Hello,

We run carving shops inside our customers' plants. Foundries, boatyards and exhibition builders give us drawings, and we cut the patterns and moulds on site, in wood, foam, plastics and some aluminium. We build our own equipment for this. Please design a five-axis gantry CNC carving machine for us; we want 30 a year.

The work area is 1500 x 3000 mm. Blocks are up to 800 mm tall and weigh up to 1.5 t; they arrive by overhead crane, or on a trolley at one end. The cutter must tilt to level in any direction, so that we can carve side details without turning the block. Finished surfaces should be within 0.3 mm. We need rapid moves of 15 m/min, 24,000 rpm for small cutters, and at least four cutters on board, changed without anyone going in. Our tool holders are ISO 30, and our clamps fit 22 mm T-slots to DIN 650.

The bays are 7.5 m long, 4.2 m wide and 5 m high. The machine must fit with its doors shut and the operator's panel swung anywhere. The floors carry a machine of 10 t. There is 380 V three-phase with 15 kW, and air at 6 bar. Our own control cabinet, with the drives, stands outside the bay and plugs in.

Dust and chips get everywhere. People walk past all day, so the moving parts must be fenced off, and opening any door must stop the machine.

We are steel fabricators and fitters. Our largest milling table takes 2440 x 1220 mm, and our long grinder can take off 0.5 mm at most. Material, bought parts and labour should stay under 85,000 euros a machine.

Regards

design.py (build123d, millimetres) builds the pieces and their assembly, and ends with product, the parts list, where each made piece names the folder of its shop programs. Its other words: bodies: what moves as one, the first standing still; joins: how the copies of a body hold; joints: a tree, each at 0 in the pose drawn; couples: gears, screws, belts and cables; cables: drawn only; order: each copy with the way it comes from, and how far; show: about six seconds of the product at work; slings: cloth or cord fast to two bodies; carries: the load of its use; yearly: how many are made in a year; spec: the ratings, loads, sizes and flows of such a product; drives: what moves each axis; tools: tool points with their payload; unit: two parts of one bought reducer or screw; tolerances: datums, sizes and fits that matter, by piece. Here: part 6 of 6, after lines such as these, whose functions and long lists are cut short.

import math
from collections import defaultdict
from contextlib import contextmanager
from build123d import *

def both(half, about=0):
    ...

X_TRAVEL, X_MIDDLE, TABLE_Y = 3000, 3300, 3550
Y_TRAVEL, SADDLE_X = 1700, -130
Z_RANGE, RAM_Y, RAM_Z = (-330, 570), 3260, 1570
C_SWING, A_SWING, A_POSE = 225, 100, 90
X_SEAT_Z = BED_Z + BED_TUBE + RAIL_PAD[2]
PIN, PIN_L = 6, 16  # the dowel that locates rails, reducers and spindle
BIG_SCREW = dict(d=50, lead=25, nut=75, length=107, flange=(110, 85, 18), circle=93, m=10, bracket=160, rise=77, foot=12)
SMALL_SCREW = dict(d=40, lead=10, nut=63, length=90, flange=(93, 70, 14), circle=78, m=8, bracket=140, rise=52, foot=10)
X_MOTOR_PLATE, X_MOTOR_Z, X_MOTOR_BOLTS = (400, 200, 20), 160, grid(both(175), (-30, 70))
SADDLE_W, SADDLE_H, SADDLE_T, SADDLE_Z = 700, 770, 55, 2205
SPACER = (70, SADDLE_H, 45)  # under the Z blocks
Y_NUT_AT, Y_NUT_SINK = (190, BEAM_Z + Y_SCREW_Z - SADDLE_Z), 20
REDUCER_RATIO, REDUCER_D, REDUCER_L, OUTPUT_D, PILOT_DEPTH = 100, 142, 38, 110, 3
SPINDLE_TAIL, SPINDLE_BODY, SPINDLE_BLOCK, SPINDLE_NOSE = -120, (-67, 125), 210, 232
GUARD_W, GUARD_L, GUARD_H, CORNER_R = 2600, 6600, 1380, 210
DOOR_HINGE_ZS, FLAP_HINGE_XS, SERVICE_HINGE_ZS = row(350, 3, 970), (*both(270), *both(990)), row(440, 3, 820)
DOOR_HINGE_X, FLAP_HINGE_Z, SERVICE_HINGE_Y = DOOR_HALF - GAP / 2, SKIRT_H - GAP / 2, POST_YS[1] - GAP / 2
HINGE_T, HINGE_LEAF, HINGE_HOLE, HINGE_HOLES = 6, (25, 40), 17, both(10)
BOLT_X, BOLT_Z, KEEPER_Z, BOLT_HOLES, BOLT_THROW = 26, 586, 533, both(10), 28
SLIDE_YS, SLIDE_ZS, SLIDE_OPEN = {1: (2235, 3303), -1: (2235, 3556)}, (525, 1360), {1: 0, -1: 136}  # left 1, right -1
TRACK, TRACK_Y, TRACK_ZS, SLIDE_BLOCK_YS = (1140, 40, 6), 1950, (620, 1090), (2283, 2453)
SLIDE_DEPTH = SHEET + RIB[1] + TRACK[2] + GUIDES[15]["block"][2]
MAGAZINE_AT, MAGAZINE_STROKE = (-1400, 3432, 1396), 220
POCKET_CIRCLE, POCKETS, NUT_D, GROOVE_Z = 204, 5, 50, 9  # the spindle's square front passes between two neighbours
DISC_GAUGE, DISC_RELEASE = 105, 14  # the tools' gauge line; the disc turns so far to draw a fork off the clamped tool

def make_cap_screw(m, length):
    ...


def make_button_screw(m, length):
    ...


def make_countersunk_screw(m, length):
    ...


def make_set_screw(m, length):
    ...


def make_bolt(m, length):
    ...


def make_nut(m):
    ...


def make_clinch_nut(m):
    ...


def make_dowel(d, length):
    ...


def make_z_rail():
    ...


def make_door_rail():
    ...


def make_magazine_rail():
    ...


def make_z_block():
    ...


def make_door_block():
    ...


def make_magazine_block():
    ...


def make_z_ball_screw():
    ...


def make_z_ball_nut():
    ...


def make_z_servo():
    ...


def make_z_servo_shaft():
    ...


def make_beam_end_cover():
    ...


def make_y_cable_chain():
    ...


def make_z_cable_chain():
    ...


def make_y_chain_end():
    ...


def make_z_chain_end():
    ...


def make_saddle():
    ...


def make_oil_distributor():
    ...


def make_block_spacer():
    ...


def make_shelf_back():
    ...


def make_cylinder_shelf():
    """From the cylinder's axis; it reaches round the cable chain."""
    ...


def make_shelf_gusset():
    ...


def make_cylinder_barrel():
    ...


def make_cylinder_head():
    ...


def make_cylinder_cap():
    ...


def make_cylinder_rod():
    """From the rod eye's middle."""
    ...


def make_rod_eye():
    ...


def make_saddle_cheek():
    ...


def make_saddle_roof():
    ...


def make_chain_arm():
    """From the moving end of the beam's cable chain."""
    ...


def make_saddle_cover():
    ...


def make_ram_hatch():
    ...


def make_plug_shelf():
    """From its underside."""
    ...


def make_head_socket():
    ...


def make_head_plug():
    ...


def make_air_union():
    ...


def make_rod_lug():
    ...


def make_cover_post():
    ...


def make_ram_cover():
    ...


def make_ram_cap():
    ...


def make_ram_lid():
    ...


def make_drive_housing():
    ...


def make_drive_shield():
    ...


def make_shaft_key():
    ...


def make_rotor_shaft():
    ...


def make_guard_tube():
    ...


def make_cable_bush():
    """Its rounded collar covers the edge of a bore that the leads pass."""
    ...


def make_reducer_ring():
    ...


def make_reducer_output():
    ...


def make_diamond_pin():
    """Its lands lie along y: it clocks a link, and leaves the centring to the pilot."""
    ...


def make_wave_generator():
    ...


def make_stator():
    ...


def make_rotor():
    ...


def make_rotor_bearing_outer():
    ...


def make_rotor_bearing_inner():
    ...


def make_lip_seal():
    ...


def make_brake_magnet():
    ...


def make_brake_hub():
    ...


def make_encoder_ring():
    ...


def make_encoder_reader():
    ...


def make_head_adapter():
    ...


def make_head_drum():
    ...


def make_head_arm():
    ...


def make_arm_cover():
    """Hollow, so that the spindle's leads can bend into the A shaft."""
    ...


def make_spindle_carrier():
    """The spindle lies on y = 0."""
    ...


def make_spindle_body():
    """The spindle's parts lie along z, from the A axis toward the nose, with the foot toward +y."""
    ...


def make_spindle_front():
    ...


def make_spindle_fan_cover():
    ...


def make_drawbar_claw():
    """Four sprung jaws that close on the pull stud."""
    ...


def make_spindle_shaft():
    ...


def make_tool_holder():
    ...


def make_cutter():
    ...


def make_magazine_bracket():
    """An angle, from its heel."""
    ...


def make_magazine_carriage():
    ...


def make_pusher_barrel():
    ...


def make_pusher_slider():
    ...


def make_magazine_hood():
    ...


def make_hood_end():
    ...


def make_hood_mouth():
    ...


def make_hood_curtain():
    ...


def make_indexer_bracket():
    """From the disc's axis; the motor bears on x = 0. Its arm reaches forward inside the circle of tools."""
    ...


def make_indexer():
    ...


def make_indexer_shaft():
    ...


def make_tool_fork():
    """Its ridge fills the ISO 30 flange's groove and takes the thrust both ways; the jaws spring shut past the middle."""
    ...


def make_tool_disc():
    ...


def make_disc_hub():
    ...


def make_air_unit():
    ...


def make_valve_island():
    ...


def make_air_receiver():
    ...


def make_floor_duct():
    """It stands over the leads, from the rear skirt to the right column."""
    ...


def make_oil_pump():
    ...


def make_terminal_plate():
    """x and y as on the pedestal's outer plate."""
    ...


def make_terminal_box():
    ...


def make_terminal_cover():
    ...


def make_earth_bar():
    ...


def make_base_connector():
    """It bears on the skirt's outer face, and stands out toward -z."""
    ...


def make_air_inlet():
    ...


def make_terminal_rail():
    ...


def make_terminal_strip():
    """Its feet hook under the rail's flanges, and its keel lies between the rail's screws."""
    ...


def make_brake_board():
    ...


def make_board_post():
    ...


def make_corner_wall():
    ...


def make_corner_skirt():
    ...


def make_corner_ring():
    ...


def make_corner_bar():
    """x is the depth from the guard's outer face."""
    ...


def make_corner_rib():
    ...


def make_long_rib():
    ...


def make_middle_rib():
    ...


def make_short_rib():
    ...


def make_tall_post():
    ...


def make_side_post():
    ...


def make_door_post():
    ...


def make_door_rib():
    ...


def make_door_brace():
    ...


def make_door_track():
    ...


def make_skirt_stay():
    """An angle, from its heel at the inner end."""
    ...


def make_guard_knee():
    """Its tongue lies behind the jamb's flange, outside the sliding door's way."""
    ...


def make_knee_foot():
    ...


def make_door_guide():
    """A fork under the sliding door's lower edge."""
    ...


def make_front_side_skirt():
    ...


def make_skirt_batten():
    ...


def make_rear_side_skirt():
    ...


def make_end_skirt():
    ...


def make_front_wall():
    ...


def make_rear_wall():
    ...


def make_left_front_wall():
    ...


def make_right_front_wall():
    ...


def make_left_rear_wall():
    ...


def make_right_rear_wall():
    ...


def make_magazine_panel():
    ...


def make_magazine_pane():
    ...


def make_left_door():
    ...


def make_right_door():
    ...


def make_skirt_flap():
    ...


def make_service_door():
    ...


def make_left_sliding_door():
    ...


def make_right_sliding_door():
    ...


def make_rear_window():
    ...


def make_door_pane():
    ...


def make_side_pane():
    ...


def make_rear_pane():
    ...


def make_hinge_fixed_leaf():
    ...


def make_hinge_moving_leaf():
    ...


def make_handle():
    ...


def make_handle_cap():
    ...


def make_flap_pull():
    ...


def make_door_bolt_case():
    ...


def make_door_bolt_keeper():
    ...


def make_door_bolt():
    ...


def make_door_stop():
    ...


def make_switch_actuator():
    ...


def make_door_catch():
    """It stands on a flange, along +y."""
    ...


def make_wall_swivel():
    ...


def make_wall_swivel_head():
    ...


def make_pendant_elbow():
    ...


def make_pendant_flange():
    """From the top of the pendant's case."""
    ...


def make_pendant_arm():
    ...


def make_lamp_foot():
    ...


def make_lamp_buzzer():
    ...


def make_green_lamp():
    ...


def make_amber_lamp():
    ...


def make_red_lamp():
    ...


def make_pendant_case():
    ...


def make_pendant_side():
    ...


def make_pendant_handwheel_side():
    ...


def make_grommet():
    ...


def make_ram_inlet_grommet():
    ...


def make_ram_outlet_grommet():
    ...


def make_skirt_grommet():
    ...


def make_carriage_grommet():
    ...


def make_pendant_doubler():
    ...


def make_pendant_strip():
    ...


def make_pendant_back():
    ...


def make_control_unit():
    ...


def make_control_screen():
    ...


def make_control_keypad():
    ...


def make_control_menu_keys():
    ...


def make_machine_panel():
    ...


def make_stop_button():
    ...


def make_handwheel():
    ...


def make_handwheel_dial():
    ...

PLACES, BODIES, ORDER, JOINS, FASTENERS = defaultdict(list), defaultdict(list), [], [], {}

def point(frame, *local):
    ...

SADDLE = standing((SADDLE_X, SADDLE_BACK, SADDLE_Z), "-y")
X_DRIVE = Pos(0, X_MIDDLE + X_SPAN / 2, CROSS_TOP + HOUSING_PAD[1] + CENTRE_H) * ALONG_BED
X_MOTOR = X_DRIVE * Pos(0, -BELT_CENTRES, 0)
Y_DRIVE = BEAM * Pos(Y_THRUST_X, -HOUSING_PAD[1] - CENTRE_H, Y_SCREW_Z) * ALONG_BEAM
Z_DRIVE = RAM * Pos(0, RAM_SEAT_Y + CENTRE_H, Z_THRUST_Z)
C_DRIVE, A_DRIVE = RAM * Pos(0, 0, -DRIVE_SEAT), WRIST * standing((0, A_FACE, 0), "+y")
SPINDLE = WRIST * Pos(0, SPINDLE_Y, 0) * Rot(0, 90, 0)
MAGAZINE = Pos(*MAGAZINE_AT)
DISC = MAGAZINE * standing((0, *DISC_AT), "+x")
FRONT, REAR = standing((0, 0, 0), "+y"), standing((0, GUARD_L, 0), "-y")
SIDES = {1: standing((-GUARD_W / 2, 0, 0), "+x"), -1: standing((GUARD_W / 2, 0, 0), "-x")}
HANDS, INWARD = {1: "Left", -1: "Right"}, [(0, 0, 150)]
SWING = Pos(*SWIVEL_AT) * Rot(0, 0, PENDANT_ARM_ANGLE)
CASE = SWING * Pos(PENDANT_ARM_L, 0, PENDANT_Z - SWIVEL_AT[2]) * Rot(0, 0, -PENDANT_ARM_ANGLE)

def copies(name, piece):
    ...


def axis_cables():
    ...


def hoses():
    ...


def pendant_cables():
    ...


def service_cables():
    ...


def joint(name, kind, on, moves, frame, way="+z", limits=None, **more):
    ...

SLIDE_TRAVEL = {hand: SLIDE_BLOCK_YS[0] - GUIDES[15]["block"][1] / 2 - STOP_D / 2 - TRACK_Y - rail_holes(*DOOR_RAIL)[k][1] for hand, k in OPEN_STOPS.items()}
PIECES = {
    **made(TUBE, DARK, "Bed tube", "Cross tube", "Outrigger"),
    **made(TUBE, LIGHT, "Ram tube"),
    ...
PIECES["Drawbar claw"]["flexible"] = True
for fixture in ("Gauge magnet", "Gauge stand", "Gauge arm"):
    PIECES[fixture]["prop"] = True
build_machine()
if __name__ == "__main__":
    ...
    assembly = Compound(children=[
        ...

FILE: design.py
        *copies("Ram inlet grommet", make_ram_inlet_grommet()),  # Ram inlet grommet
        *copies("Ram outlet grommet", make_ram_outlet_grommet()),  # Ram outlet grommet
        *copies("Plug shelf", make_plug_shelf()),  # Plug shelf
        *copies("Head socket", make_head_socket()),  # Head socket
        *copies("Air union", make_air_union()),  # Air union
        *copies("Head plug", make_head_plug()),  # Head plug
        *copies("Ram hatch", make_ram_hatch()),  # Ram hatch
        *copies("Z rail", make_z_rail()),  # Z rail
        *copies("Z block", make_z_block()),  # Z block
        *copies("Z ball screw", make_z_ball_screw()),  # Z ball screw
        *copies("Z ball nut", make_z_ball_nut()),  # Z ball nut
        *copies("Z servo", make_z_servo()),  # Z servo
        *copies("Z servo shaft", make_z_servo_shaft()),  # Z servo shaft

        *copies("Block spacer", make_block_spacer()),  # Block spacer
        *copies("Saddle", make_saddle()),  # Saddle
        *copies("Oil distributor", make_oil_distributor()),  # Oil distributor
        *copies("Cover post", make_cover_post()),  # Cover post
        *copies("Ram cover", make_ram_cover()),  # Ram cover
        *copies("Ram cap", make_ram_cap()),  # Ram cap
        *copies("Ram lid", make_ram_lid()),  # Ram lid
        *copies("Rod lug", make_rod_lug()),  # Rod lug
        *copies("Shelf back", make_shelf_back()),  # Shelf back
        *copies("Cylinder shelf", make_cylinder_shelf()),  # Cylinder shelf
        *copies("Shelf gusset", make_shelf_gusset()),  # Shelf gusset
        *copies("Cylinder head", make_cylinder_head()),  # Cylinder head
        *copies("Cylinder barrel", make_cylinder_barrel()),  # Cylinder barrel
        *copies("Cylinder cap", make_cylinder_cap()),  # Cylinder cap
        *copies("Cylinder rod", make_cylinder_rod()),  # Cylinder rod
        *copies("Rod eye", make_rod_eye()),  # Rod eye
        *copies("Head adapter", make_head_adapter()),  # Head adapter
        *copies("Drive housing", make_drive_housing()),  # Drive housing
        *copies("Stator", make_stator()),  # Stator
        *copies("Rotor bearing outer", make_rotor_bearing_outer()),  # Rotor bearing outer
        *copies("Rotor bearing inner", make_rotor_bearing_inner()),  # Rotor bearing inner
        *copies("Rotor shaft", make_rotor_shaft()),  # Rotor shaft
        *copies("Rotor", make_rotor()),  # Rotor
        *copies("Shaft key", make_shaft_key()),  # Shaft key
        *copies("Brake hub", make_brake_hub()),  # Brake hub
        *copies("Lip seal", make_lip_seal()),  # Lip seal
        *copies("Drive shield", make_drive_shield()),  # Drive shield
        *copies("Brake magnet", make_brake_magnet()),  # Brake magnet
        *copies("Encoder ring", make_encoder_ring()),  # Encoder ring
        *copies("Encoder reader", make_encoder_reader()),  # Encoder reader
        *copies("Reducer ring", make_reducer_ring()),  # Reducer ring
        *copies("Reducer output", make_reducer_output()),  # Reducer output
        *copies("Diamond pin", make_diamond_pin()),  # Diamond pin
        *copies("Wave generator", make_wave_generator()),  # Wave generator
        *copies("Guard tube", make_guard_tube()),  # Guard tube
        *copies("Cable bush", make_cable_bush()),  # Cable bush
        *copies("Head drum", make_head_drum()),  # Head drum
        *copies("Head arm", make_head_arm()),  # Head arm
        *copies("Spindle carrier", make_spindle_carrier()),  # Spindle carrier
        *copies("Spindle body", make_spindle_body()),  # Spindle body
        *copies("Spindle front", make_spindle_front()),  # Spindle front
        *copies("Spindle fan cover", make_spindle_fan_cover()),  # Spindle fan cover
        *copies("Spindle shaft", make_spindle_shaft()),  # Spindle shaft
        *copies("Drawbar claw", make_drawbar_claw()),  # Drawbar claw
        *copies("Tool holder", make_tool_holder()),  # Tool holder
        *copies("Cutter", make_cutter()),  # Cutter
        *copies("Arm cover", make_arm_cover()),  # Arm cover
        *copies("Saddle roof", make_saddle_roof()),  # Saddle roof
        *copies("Saddle cheek", make_saddle_cheek()),  # Saddle cheek
        *copies("Chain arm", make_chain_arm()),  # Chain arm
        *copies("Y cable chain", make_y_cable_chain()),  # Y cable chain
        *copies("Y chain end", make_y_chain_end()),  # Y chain end
        *copies("Z cable chain", make_z_cable_chain()),  # Z cable chain
        *copies("Z chain end", make_z_chain_end()),  # Z chain end
        *copies("Beam end cover", make_beam_end_cover()),  # Beam end cover
        *copies("Saddle cover", make_saddle_cover()),  # Saddle cover
        *copies("Magazine bracket", make_magazine_bracket()),  # Magazine bracket
        *copies("Magazine carriage", make_magazine_carriage()),  # Magazine carriage
        *copies("Carriage grommet", make_carriage_grommet()),  # Carriage grommet
        *copies("Magazine rail", make_magazine_rail()),  # Magazine rail
        *copies("Magazine block", make_magazine_block()),  # Magazine block
        *copies("Pusher barrel", make_pusher_barrel()),  # Pusher barrel
        *copies("Pusher slider", make_pusher_slider()),  # Pusher slider
        *copies("Indexer bracket", make_indexer_bracket()),  # Indexer bracket
        *copies("Indexer", make_indexer()),  # Indexer
        *copies("Indexer shaft", make_indexer_shaft()),  # Indexer shaft
        *copies("Tool disc", make_tool_disc()),  # Tool disc
        *copies("Disc hub", make_disc_hub()),  # Disc hub
        *copies("Tool fork", make_tool_fork()),  # Tool fork
        *copies("Magazine hood", make_magazine_hood()),  # Magazine hood
        *copies("Hood end", make_hood_end()),  # Hood end
        *copies("Hood mouth", make_hood_mouth()),  # Hood mouth
        *copies("Hood curtain", make_hood_curtain()),  # Hood curtain
        *copies("Oil pump", make_oil_pump()),  # Oil pump
        *copies("Air unit", make_air_unit()),  # Air unit
        *copies("Air receiver", make_air_receiver()),  # Air receiver
        *copies("Valve island", make_valve_island()),  # Valve island
        *copies("Terminal plate", make_terminal_plate()),  # Terminal plate
        *copies("Terminal box", make_terminal_box()),  # Terminal box
        *copies("Earth bar", make_earth_bar()),  # Earth bar
        *copies("Terminal rail", make_terminal_rail()),  # Terminal rail
        *copies("Terminal strip", make_terminal_strip()),  # Terminal strip
        *copies("Board post", make_board_post()),  # Board post
        *copies("Brake board", make_brake_board()),  # Brake board
        *copies("Terminal cover", make_terminal_cover()),  # Terminal cover
        *copies("Front side skirt", make_front_side_skirt()),  # Front side skirt
        *copies("Skirt stay", make_skirt_stay()),  # Skirt stay
        *copies("Skirt batten", make_skirt_batten()),  # Skirt batten
        *copies("Floor duct", make_floor_duct()),  # Floor duct
        *copies("Corner wall", make_corner_wall()),  # Corner wall
        *copies("Corner ring", make_corner_ring()),  # Corner ring
        *copies("Corner rib", make_corner_rib()),  # Corner rib
        *copies("Corner bar", make_corner_bar()),  # Corner bar
        *copies("Corner skirt", make_corner_skirt()),  # Corner skirt
        *copies("Rear side skirt", make_rear_side_skirt()),  # Rear side skirt
        *copies("Left front wall", make_left_front_wall()),  # Left front wall
        *copies("Side post", make_side_post()),  # Side post
        *copies("Door track", make_door_track()),  # Door track
        *copies("Door guide", make_door_guide()),  # Door guide
        *copies("Guard knee", make_guard_knee()),  # Guard knee
        *copies("Knee foot", make_knee_foot()),  # Knee foot
        *copies("Left rear wall", make_left_rear_wall()),  # Left rear wall
        *copies("Long rib", make_long_rib()),  # Long rib
        *copies("Tall post", make_tall_post()),  # Tall post
        *copies("Magazine panel", make_magazine_panel()),  # Magazine panel
        *copies("Magazine pane", make_magazine_pane()),  # Magazine pane
        *copies("Door catch", make_door_catch()),  # Door catch
        *copies("Door rail", make_door_rail()),  # Door rail
        *copies("Door block", make_door_block()),  # Door block
        *copies("Door stop", make_door_stop()),  # Door stop
        *copies("Left sliding door", make_left_sliding_door()),  # Left sliding door
        *copies("Door post", make_door_post()),  # Door post
        *copies("Door rib", make_door_rib()),  # Door rib
        *copies("Door brace", make_door_brace()),  # Door brace
        *copies("Side pane", make_side_pane()),  # Side pane
        *copies("Switch actuator", make_switch_actuator()),  # Switch actuator
        *copies("Handle", make_handle()),  # Handle
        *copies("Handle cap", make_handle_cap()),  # Handle cap
        *copies("Right front wall", make_right_front_wall()),  # Right front wall
        *copies("Right rear wall", make_right_rear_wall()),  # Right rear wall
        *copies("Service door", make_service_door()),  # Service door
        *copies("Hinge fixed leaf", make_hinge_fixed_leaf()),  # Hinge fixed leaf
        *copies("Hinge moving leaf", make_hinge_moving_leaf()),  # Hinge moving leaf
        *copies("Right sliding door", make_right_sliding_door()),  # Right sliding door
        *copies("End skirt", make_end_skirt()),  # End skirt
        *copies("Base connector", make_base_connector()),  # Base connector
        *copies("Air inlet", make_air_inlet()),  # Air inlet
        *copies("Skirt grommet", make_skirt_grommet()),  # Skirt grommet
        *copies("Rear wall", make_rear_wall()),  # Rear wall
        *copies("Middle rib", make_middle_rib()),  # Middle rib
        *copies("Short rib", make_short_rib()),  # Short rib
        *copies("Rear window", make_rear_window()),  # Rear window
        *copies("Rear pane", make_rear_pane()),  # Rear pane
        *copies("Front wall", make_front_wall()),  # Front wall
        *copies("Skirt flap", make_skirt_flap()),  # Skirt flap
        *copies("Flap pull", make_flap_pull()),  # Flap pull
        *copies("Left door", make_left_door()),  # Left door
        *copies("Door pane", make_door_pane()),  # Door pane
        *copies("Right door", make_right_door()),  # Right door
        *copies("Door bolt case", make_door_bolt_case()),  # Door bolt case
        *copies("Door bolt", make_door_bolt()),  # Door bolt
        *copies("Door bolt keeper", make_door_bolt_keeper()),  # Door bolt keeper
        *copies("Wall swivel", make_wall_swivel()),  # Wall swivel
        *copies("Wall swivel head", make_wall_swivel_head()),  # Wall swivel head
        *copies("Pendant arm", make_pendant_arm()),  # Pendant arm
        *copies("Pendant elbow", make_pendant_elbow()),  # Pendant elbow
        *copies("Pendant flange", make_pendant_flange()),  # Pendant flange
        *copies("Lamp foot", make_lamp_foot()),  # Lamp foot
        *copies("Lamp buzzer", make_lamp_buzzer()),  # Lamp buzzer
        *copies("Green lamp", make_green_lamp()),  # Green lamp
        *copies("Amber lamp", make_amber_lamp()),  # Amber lamp
        *copies("Red lamp", make_red_lamp()),  # Red lamp
        *copies("Pendant case", make_pendant_case()),  # Pendant case
        *copies("Pendant doubler", make_pendant_doubler()),  # Pendant doubler
        *copies("Pendant side", make_pendant_side()),  # Pendant side
        *copies("Pendant strip", make_pendant_strip()),  # Pendant strip
        *copies("Pendant handwheel side", make_pendant_handwheel_side()),  # Pendant handwheel side
        *copies("Grommet", make_grommet()),  # Grommet
        *copies("Handwheel", make_handwheel()),  # Handwheel
        *copies("Handwheel dial", make_handwheel_dial()),  # Handwheel dial
        *copies("Control unit", make_control_unit()),  # Control unit
        *copies("Control screen", make_control_screen()),  # Control screen
        *copies("Control keypad", make_control_keypad()),  # Control keypad
        *copies("Control menu keys", make_control_menu_keys()),  # Control menu keys
        *copies("Machine panel", make_machine_panel()),  # Machine panel
        *copies("Stop button", make_stop_button()),  # Stop button
        *copies("Pendant back", make_pendant_back()),  # Pendant back
        *copies("Bolt M24x60", make_bolt(24, 60)),  # Bolt M24x60
        *copies("Button screw M4x6", make_button_screw(4, 6)),  # Button screw M4x6
        *copies("Button screw M5x6", make_button_screw(5, 6)),  # Button screw M5x6
        *copies("Button screw M5x8", make_button_screw(5, 8)),  # Button screw M5x8
        *copies("Button screw M5x10", make_button_screw(5, 10)),  # Button screw M5x10
        *copies("Button screw M5x12", make_button_screw(5, 12)),  # Button screw M5x12
        *copies("Button screw M8x16", make_button_screw(8, 16)),  # Button screw M8x16
        *copies("Clinch nut M4", make_clinch_nut(4)),  # Clinch nut M4
        *copies("Clinch nut M5", make_clinch_nut(5)),  # Clinch nut M5
        *copies("Clinch nut M6", make_clinch_nut(6)),  # Clinch nut M6
        *copies("Countersunk screw M5x10", make_countersunk_screw(5, 10)),  # Countersunk screw M5x10
        *copies("Countersunk screw M5x12", make_countersunk_screw(5, 12)),  # Countersunk screw M5x12
        *copies("Dowel 6x16", make_dowel(PIN, PIN_L)),  # Dowel 6x16
        *copies("Dowel 8x24", make_dowel(8, 24)),  # Dowel 8x24
        *copies("Dowel 12x28", make_dowel(12, 28)),  # Dowel 12x28
        *copies("Dowel 12x50", make_dowel(12, 50)),  # Dowel 12x50
        *copies("Dowel 16x40", make_dowel(16, 40)),  # Dowel 16x40
        *copies("Dowel 16x60", make_dowel(16, 60)),  # Dowel 16x60
        *copies("Nut M8", make_nut(8)),  # Nut M8
        *copies("Nut M16x1.5", make_nut(16)),  # Nut M16x1.5
        *copies("Nut M20x1.5", make_nut(20)),  # Nut M20x1.5
        *copies("Nut M24", make_nut(24)),  # Nut M24
        *copies("Screw M3x6", make_cap_screw(3, 6)),  # Screw M3x6
        *copies("Screw M3x12", make_cap_screw(3, 12)),  # Screw M3x12
        *copies("Screw M4x6", make_cap_screw(4, 6)),  # Screw M4x6
        *copies("Screw M4x8", make_cap_screw(4, 8)),  # Screw M4x8
        *copies("Screw M4x12", make_cap_screw(4, 12)),  # Screw M4x12
        *copies("Screw M4x14", make_cap_screw(4, 14)),  # Screw M4x14
        *copies("Screw M4x16", make_cap_screw(4, 16)),  # Screw M4x16
        *copies("Screw M4x20", make_cap_screw(4, 20)),  # Screw M4x20
        *copies("Screw M4x25", make_cap_screw(4, 25)),  # Screw M4x25
        *copies("Screw M5x8", make_cap_screw(5, 8)),  # Screw M5x8
        *copies("Screw M5x12", make_cap_screw(5, 12)),  # Screw M5x12
        *copies("Screw M5x16", make_cap_screw(5, 16)),  # Screw M5x16
        *copies("Screw M5x25", make_cap_screw(5, 25)),  # Screw M5x25
        *copies("Screw M5x30", make_cap_screw(5, 30)),  # Screw M5x30
        *copies("Screw M6x12", make_cap_screw(6, 12)),  # Screw M6x12
        *copies("Screw M6x16", make_cap_screw(6, 16)),  # Screw M6x16
        *copies("Screw M6x20", make_cap_screw(6, 20)),  # Screw M6x20
        *copies("Screw M6x30", make_cap_screw(6, 30)),  # Screw M6x30
        *copies("Screw M6x40", make_cap_screw(6, 40)),  # Screw M6x40
        *copies("Screw M6x80", make_cap_screw(6, 80)),  # Screw M6x80
        *copies("Screw M8x10", make_cap_screw(8, 10)),  # Screw M8x10
        *copies("Screw M8x12", make_cap_screw(8, 12)),  # Screw M8x12
        *copies("Screw M8x16", make_cap_screw(8, 16)),  # Screw M8x16
        *copies("Screw M8x25", make_cap_screw(8, 25)),  # Screw M8x25
        *copies("Screw M8x30", make_cap_screw(8, 30)),  # Screw M8x30
        *copies("Screw M8x45", make_cap_screw(8, 45)),  # Screw M8x45
        *copies("Screw M8x90", make_cap_screw(8, 90)),  # Screw M8x90
        *copies("Screw M10x20", make_cap_screw(10, 20)),  # Screw M10x20
        *copies("Screw M10x30", make_cap_screw(10, 30)),  # Screw M10x30
        *copies("Screw M10x35", make_cap_screw(10, 35)),  # Screw M10x35
        *copies("Screw M10x40", make_cap_screw(10, 40)),  # Screw M10x40
        *copies("Screw M10x50", make_cap_screw(10, 50)),  # Screw M10x50
        *copies("Screw M10x70", make_cap_screw(10, 70)),  # Screw M10x70
        *copies("Screw M10x80", make_cap_screw(10, 80)),  # Screw M10x80
        *copies("Screw M12x25", make_cap_screw(12, 25)),  # Screw M12x25
        *copies("Screw M12x30", make_cap_screw(12, 30)),  # Screw M12x30
        *copies("Screw M12x35", make_cap_screw(12, 35)),  # Screw M12x35
        *copies("Screw M12x40", make_cap_screw(12, 40)),  # Screw M12x40
        *copies("Screw M12x50", make_cap_screw(12, 50)),  # Screw M12x50
        *copies("Screw M16x60", make_cap_screw(16, 60)),  # Screw M16x60
        *copies("Screw M20x40", make_cap_screw(20, 40)),  # Screw M20x40
        *copies("Screw M20x45", make_cap_screw(20, 45)),  # Screw M20x45
        *copies("Screw M20x50", make_cap_screw(20, 50)),  # Screw M20x50
        *copies("Set screw M6x6", make_set_screw(6, 6)),  # Set screw M6x6
        *copies("Set screw M6x12", make_set_screw(6, 12)),  # Set screw M6x12
        *copies("Set screw M6x16", make_set_screw(6, 16)),  # Set screw M6x16
    ])

product = {
    "name": "Five-axis gantry CNC carving machine, 1500 x 3000",
    "yearly": 30,
    "pieces": PIECES | FASTENERS,
    "bodies": dict(BODIES),
    "joins": JOINS,
    # The dowel holes of these pairs are drilled and reamed through both pieces, once these are aligned and clamped; the two then stay a marked pair
    "tolerances": {"together": [["Column base", "Column seat"], ["Beam bottom", "Column capital"], ["Block spacer", "Saddle"],
                                ["Saddle", "Saddle nut bracket"], ["Head drum", "Head arm"]]},
    "joints": [
        joint("X", "slide", "frame", "table", Pos(0, TABLE_Y, X_SEAT_Z), "+y", both(X_TRAVEL / 2, X_MIDDLE - TABLE_Y),
              after={"Z": Z_RANGE[1]}),
        joint("Y", "slide", "frame", "saddle", SADDLE * Pos(0, Y_NUT_AT[1], 0), "+x", both(Y_TRAVEL / 2, -SADDLE_X)),
        joint("Z", "slide", "saddle", "ram", SADDLE * Pos(0, SADDLE_H / 2, SADDLE_T + SPACER[2]), "+y", Z_RANGE),
        joint("C", "hinge", "ram", "head", C_DRIVE, "+z", both(C_SWING)),
        joint("A", "hinge", "head", "carrier", A_DRIVE, "+z", both(A_SWING, A_POSE)),
        joint("spindle", "hinge", "carrier", "spindle", SPINDLE),
        joint("X screw", "hinge", "frame", "X screw", X_DRIVE),
        joint("X rotor", "hinge", "frame", "X rotor", X_MOTOR * Pos(0, 0, X_MOTOR_Z)),
        joint("Y screw", "hinge", "frame", "Y screw", Y_DRIVE),
        joint("Z screw", "hinge", "ram", "Z screw", Z_DRIVE),
        joint("C rotor", "hinge", "ram", "C rotor", C_DRIVE),
        joint("A rotor", "hinge", "head", "A rotor", A_DRIVE),
        joint("magazine", "slide", "frame", "magazine", MAGAZINE, "+x", (0, MAGAZINE_STROKE)),
        joint("tool disc", "hinge", "magazine", "tool disc", DISC),
        joint("left door", "hinge", "frame", "left door", FRONT * Pos(DOOR_HINGE_X, DOOR_HINGE_ZS[1], -HINGE_T), "-y", (0, 180)),
        joint("right door", "hinge", "frame", "right door", FRONT * Pos(-DOOR_HINGE_X, DOOR_HINGE_ZS[1], -HINGE_T), "+y", (0, 180), after={"door bolt": BOLT_THROW}),
        joint("door bolt", "slide", "right door", "door bolt", FRONT * Pos(-BOLT_X, BOLT_Z, -5), "+y", (0, BOLT_THROW), holds_by="hand"),
        joint("skirt flap", "hinge", "frame", "skirt flap", FRONT * Pos(0, FLAP_HINGE_Z, -HINGE_T), "+x", (0, 180), holds_by="hand"),
        joint("service door", "hinge", "frame", "service door", SIDES[-1] * Pos(-SERVICE_HINGE_Y, SERVICE_HINGE_ZS[1], -HINGE_T), "+y", (0, 180)),
        *[joint(f"{name.lower()} sliding door", "slide", "frame", f"{name.lower()} sliding door", Pos(hand * (SLIDE_DEPTH - GUARD_W / 2), TRACK_Y, TRACK_ZS[1]),
                "-y", (-SLIDE_OPEN[hand], SLIDE_TRAVEL[hand] - SLIDE_OPEN[hand])) for hand, name in HANDS.items()],
        joint("pendant arm", "hinge", "frame", "pendant arm", SWING, "+z", (-10, 90), holds_by=["Wall swivel-1", "Wall swivel head-1"]),
        joint("pendant", "hinge", "pendant arm", "pendant", CASE, "+z", (-45, 135), holds_by=["Pendant elbow-1", "Pendant flange-1"]),
    ],
    "couples": [
        {"follows": "X screw", "drive": "X", "ratio": -360 / BIG_SCREW["lead"], "between": ["X ball screw-1", "X ball nut-1"], "unit": True},
        {"follows": "X rotor", "drive": "X screw", "between": ["Motor pulley-1", "Screw pulley-1"], "belt": "Belt-1"},
        {"follows": "Y screw", "drive": "Y", "ratio": -360 / SMALL_SCREW["lead"], "between": ["Y ball screw-1", "Y ball nut-1"], "unit": True},
        {"follows": "Z screw", "drive": "Z", "ratio": 360 / SMALL_SCREW["lead"], "between": ["Z ball screw-1", "Z ball nut-1"], "unit": True},
        {"follows": "C rotor", "drive": "C", "ratio": -REDUCER_RATIO, "between": ["Wave generator-1", "Reducer output-1"], "unit": True},
        {"follows": "A rotor", "drive": "A", "ratio": -REDUCER_RATIO, "between": ["Wave generator-2", "Reducer output-2"], "unit": True},
    ],
    # Thrust is 2 pi x torque x belt ratio x 0.9 / lead; C and A are held to the reducer's ratings; the pusher is at 6 bar
    "drives": [
        {"joint": "X", "by": ["X servo-1", "X servo shaft-1"], "rated": 8400, "peak": 20000, "speed": 250},
        {"joint": "Y", "by": ["Y servo-1", "Y servo shaft-1"], "rated": 6500, "peak": 16000, "speed": 250},
        {"joint": "Z", "by": ["Z servo-1", "Z servo shaft-1"], "rated": 6500, "peak": 16000, "speed": 250, "brake": True},
        {"joint": "C", "by": ["Stator-1", "Rotor-1"], "rated": 178, "peak": 430, "speed": 135, "brake": True},
        {"joint": "A", "by": ["Stator-2", "Rotor-2"], "rated": 178, "peak": 430, "speed": 135, "brake": True},
        {"joint": "spindle", "by": ["Spindle body-1", "Spindle shaft-1"], "rated": 2.4, "peak": 4.8, "speed": 144000},
        {"joint": "magazine", "by": ["Pusher slider-1", "Pusher barrel-1"], "rated": 100, "peak": 120, "speed": 200},
        {"joint": "tool disc", "by": ["Indexer-1", "Indexer shaft-1"], "rated": 10, "peak": 15, "speed": 120},
    ],
    "tools": [{"on": "Spindle shaft-1", "at": point(SPINDLE, 0, 0, SPINDLE_NOSE), "payload_kg": 3}],
    # Pleated bellows: they fold and stretch, but never come taut or stop an axis
    "slings": [["Front way bellows-1", "frame", "table"], ["Rear way bellows-1", "frame", "table"],
               ["Left beam bellows-1", "frame", "saddle"], ["Right beam bellows-1", "frame", "saddle"]],
    # The cabinet (CNC, servo drives, inverter, 24 V supply, contactors, safety relay) stands apart and plugs into the three base connectors.
    # Rails: 380 V three-phase, 32 A, with earth, from its main switch to drives and inverter; 5 V 1 A for the encoders from the drives;
    # 24 V 10 A from its supply, with 9 A of load. Each drive has a power and a signal module in Base connector-1 (Z, C, A) or -2 (X, Y, spindle),
    # and a screened hybrid cable with an earth core from there to its motor, by no terminal; those of the head part at plugs in the ram.
    # Base connector-3 brings the earth, 10 mm2, for frame and guard to Earth bar-1, and a cable 16 of 4 x 1.5 + 36 x 0.25 mm2 to the terminal strip.
    # Its 56 blocks: 24 V and 0 V 14, earth 2, brake feed and release 5, stop and doors 8, limits 3, valves 3, pressure and oil 3, lamps 5, indexer
    # and reeds 5, pendant 4, spare 4. The three brake pairs come from the board's plugs to Base connector-1 by a cable 8, 6 x 0.75 mm2.
    #   X servo and encoder, 12 A, 29 A peak: 30 A servo drive; hybrid cable 12, 4 x 2.5 mm2, under the bed
    #   Y servo and encoder, 8.4 A, 21 A peak: 25 A servo drive; hybrid cable 12, 4 x 2.5 mm2, round the beam's end
    #   Z servo, encoder and brake, as Y: 25 A servo drive, brake board K1; hybrid cable 12, both chains, up the ram
    #   C and A motors, encoders and brakes, 2.5 A, 7.5 A peak: 10 A servo drives, brake board K2 and K3; hybrid cables 8, 4 x 0.75 mm2, down the ram
    #   spindle, 13 A, 26 A peak: 11 kW inverter; hybrid cable 14, 4 x 2.5 + 8 x 0.34 mm2: fan 2 (24 V), thermistor 2 (PTC input), clamp sensors 4.
    #   For cutters under 11 mm the inverter's torque limit is set to 0.22 N m per mm of diameter, which spares the A reducer.
    #   From the plugs in the ram on, the head's cables are sheathed robot cables for 360 degrees of twist a metre
    #   indexer 3 A, valves, oil pump, work lamp, signal tower, pendant: 24 V outputs of the CNC; a cable 5, 6 or 10 each
    #   limit, pressure and oil switches: CNC inputs; cables 5. Clamp sensors and the pusher's reed switches: CNC inputs, by the spindle's and indexer's cables
    #   stop button and door switches: two channels to the safety relay, which brakes all drives, and then drops their and the inverter's
    #   contactors and the brakes' 24 V; cables 5
    # Air at 6 bar: inlet, service unit, valve island; from there to the drawbar and both ends of the pusher. The balance branches off in the
    # service unit: check valve, then a relieving regulator at 4 bar, dump valve, receiver, and the rod side of both cylinders. They sweep 8.2 l
    # into its 100 l, and carry 3.6 kN of the ram's 4.2 at the top and 4.15 at most after a rapid to the bottom
    "cables": axis_cables() + hoses() + pendant_cables() + service_cables(),
    "order": ORDER,
    "show": [
        {"move": {"A": 90, "Z": 150, "Y": -220, "X": 300}, "seconds": 1},
        {"move": {"Z": -250, "spindle": 720}, "seconds": 0.7},
        {"move": {"X": 1200, "Z": -60, "A": 130, "C": 90, "spindle": 1800}, "seconds": 1.2},
        {"move": {"Y": 220, "C": 200, "spindle": 2520}, "seconds": 0.8},
        {"move": {"X": 300, "Z": -250, "A": 50, "spindle": 3600}, "seconds": 1.2},
        {"move": {"Z": 350, "A": 90, "C": 0, "spindle": 4320, "magazine": MAGAZINE_STROKE, "tool disc": DISC_RELEASE}, "seconds": 0.8},
        {"move": {"X": 0, "Y": 0, "Z": 0, "A": 0, "magazine": 0, "tool disc": 360 / POCKETS}, "seconds": 1},
    ],
    "carries": [{"on": ["Table section-1", "Table section-2", "Table section-3"], "newtons": 15000}],
    "spec": {"grams": 9100000, "volts": 380, "watts": 15000},
}
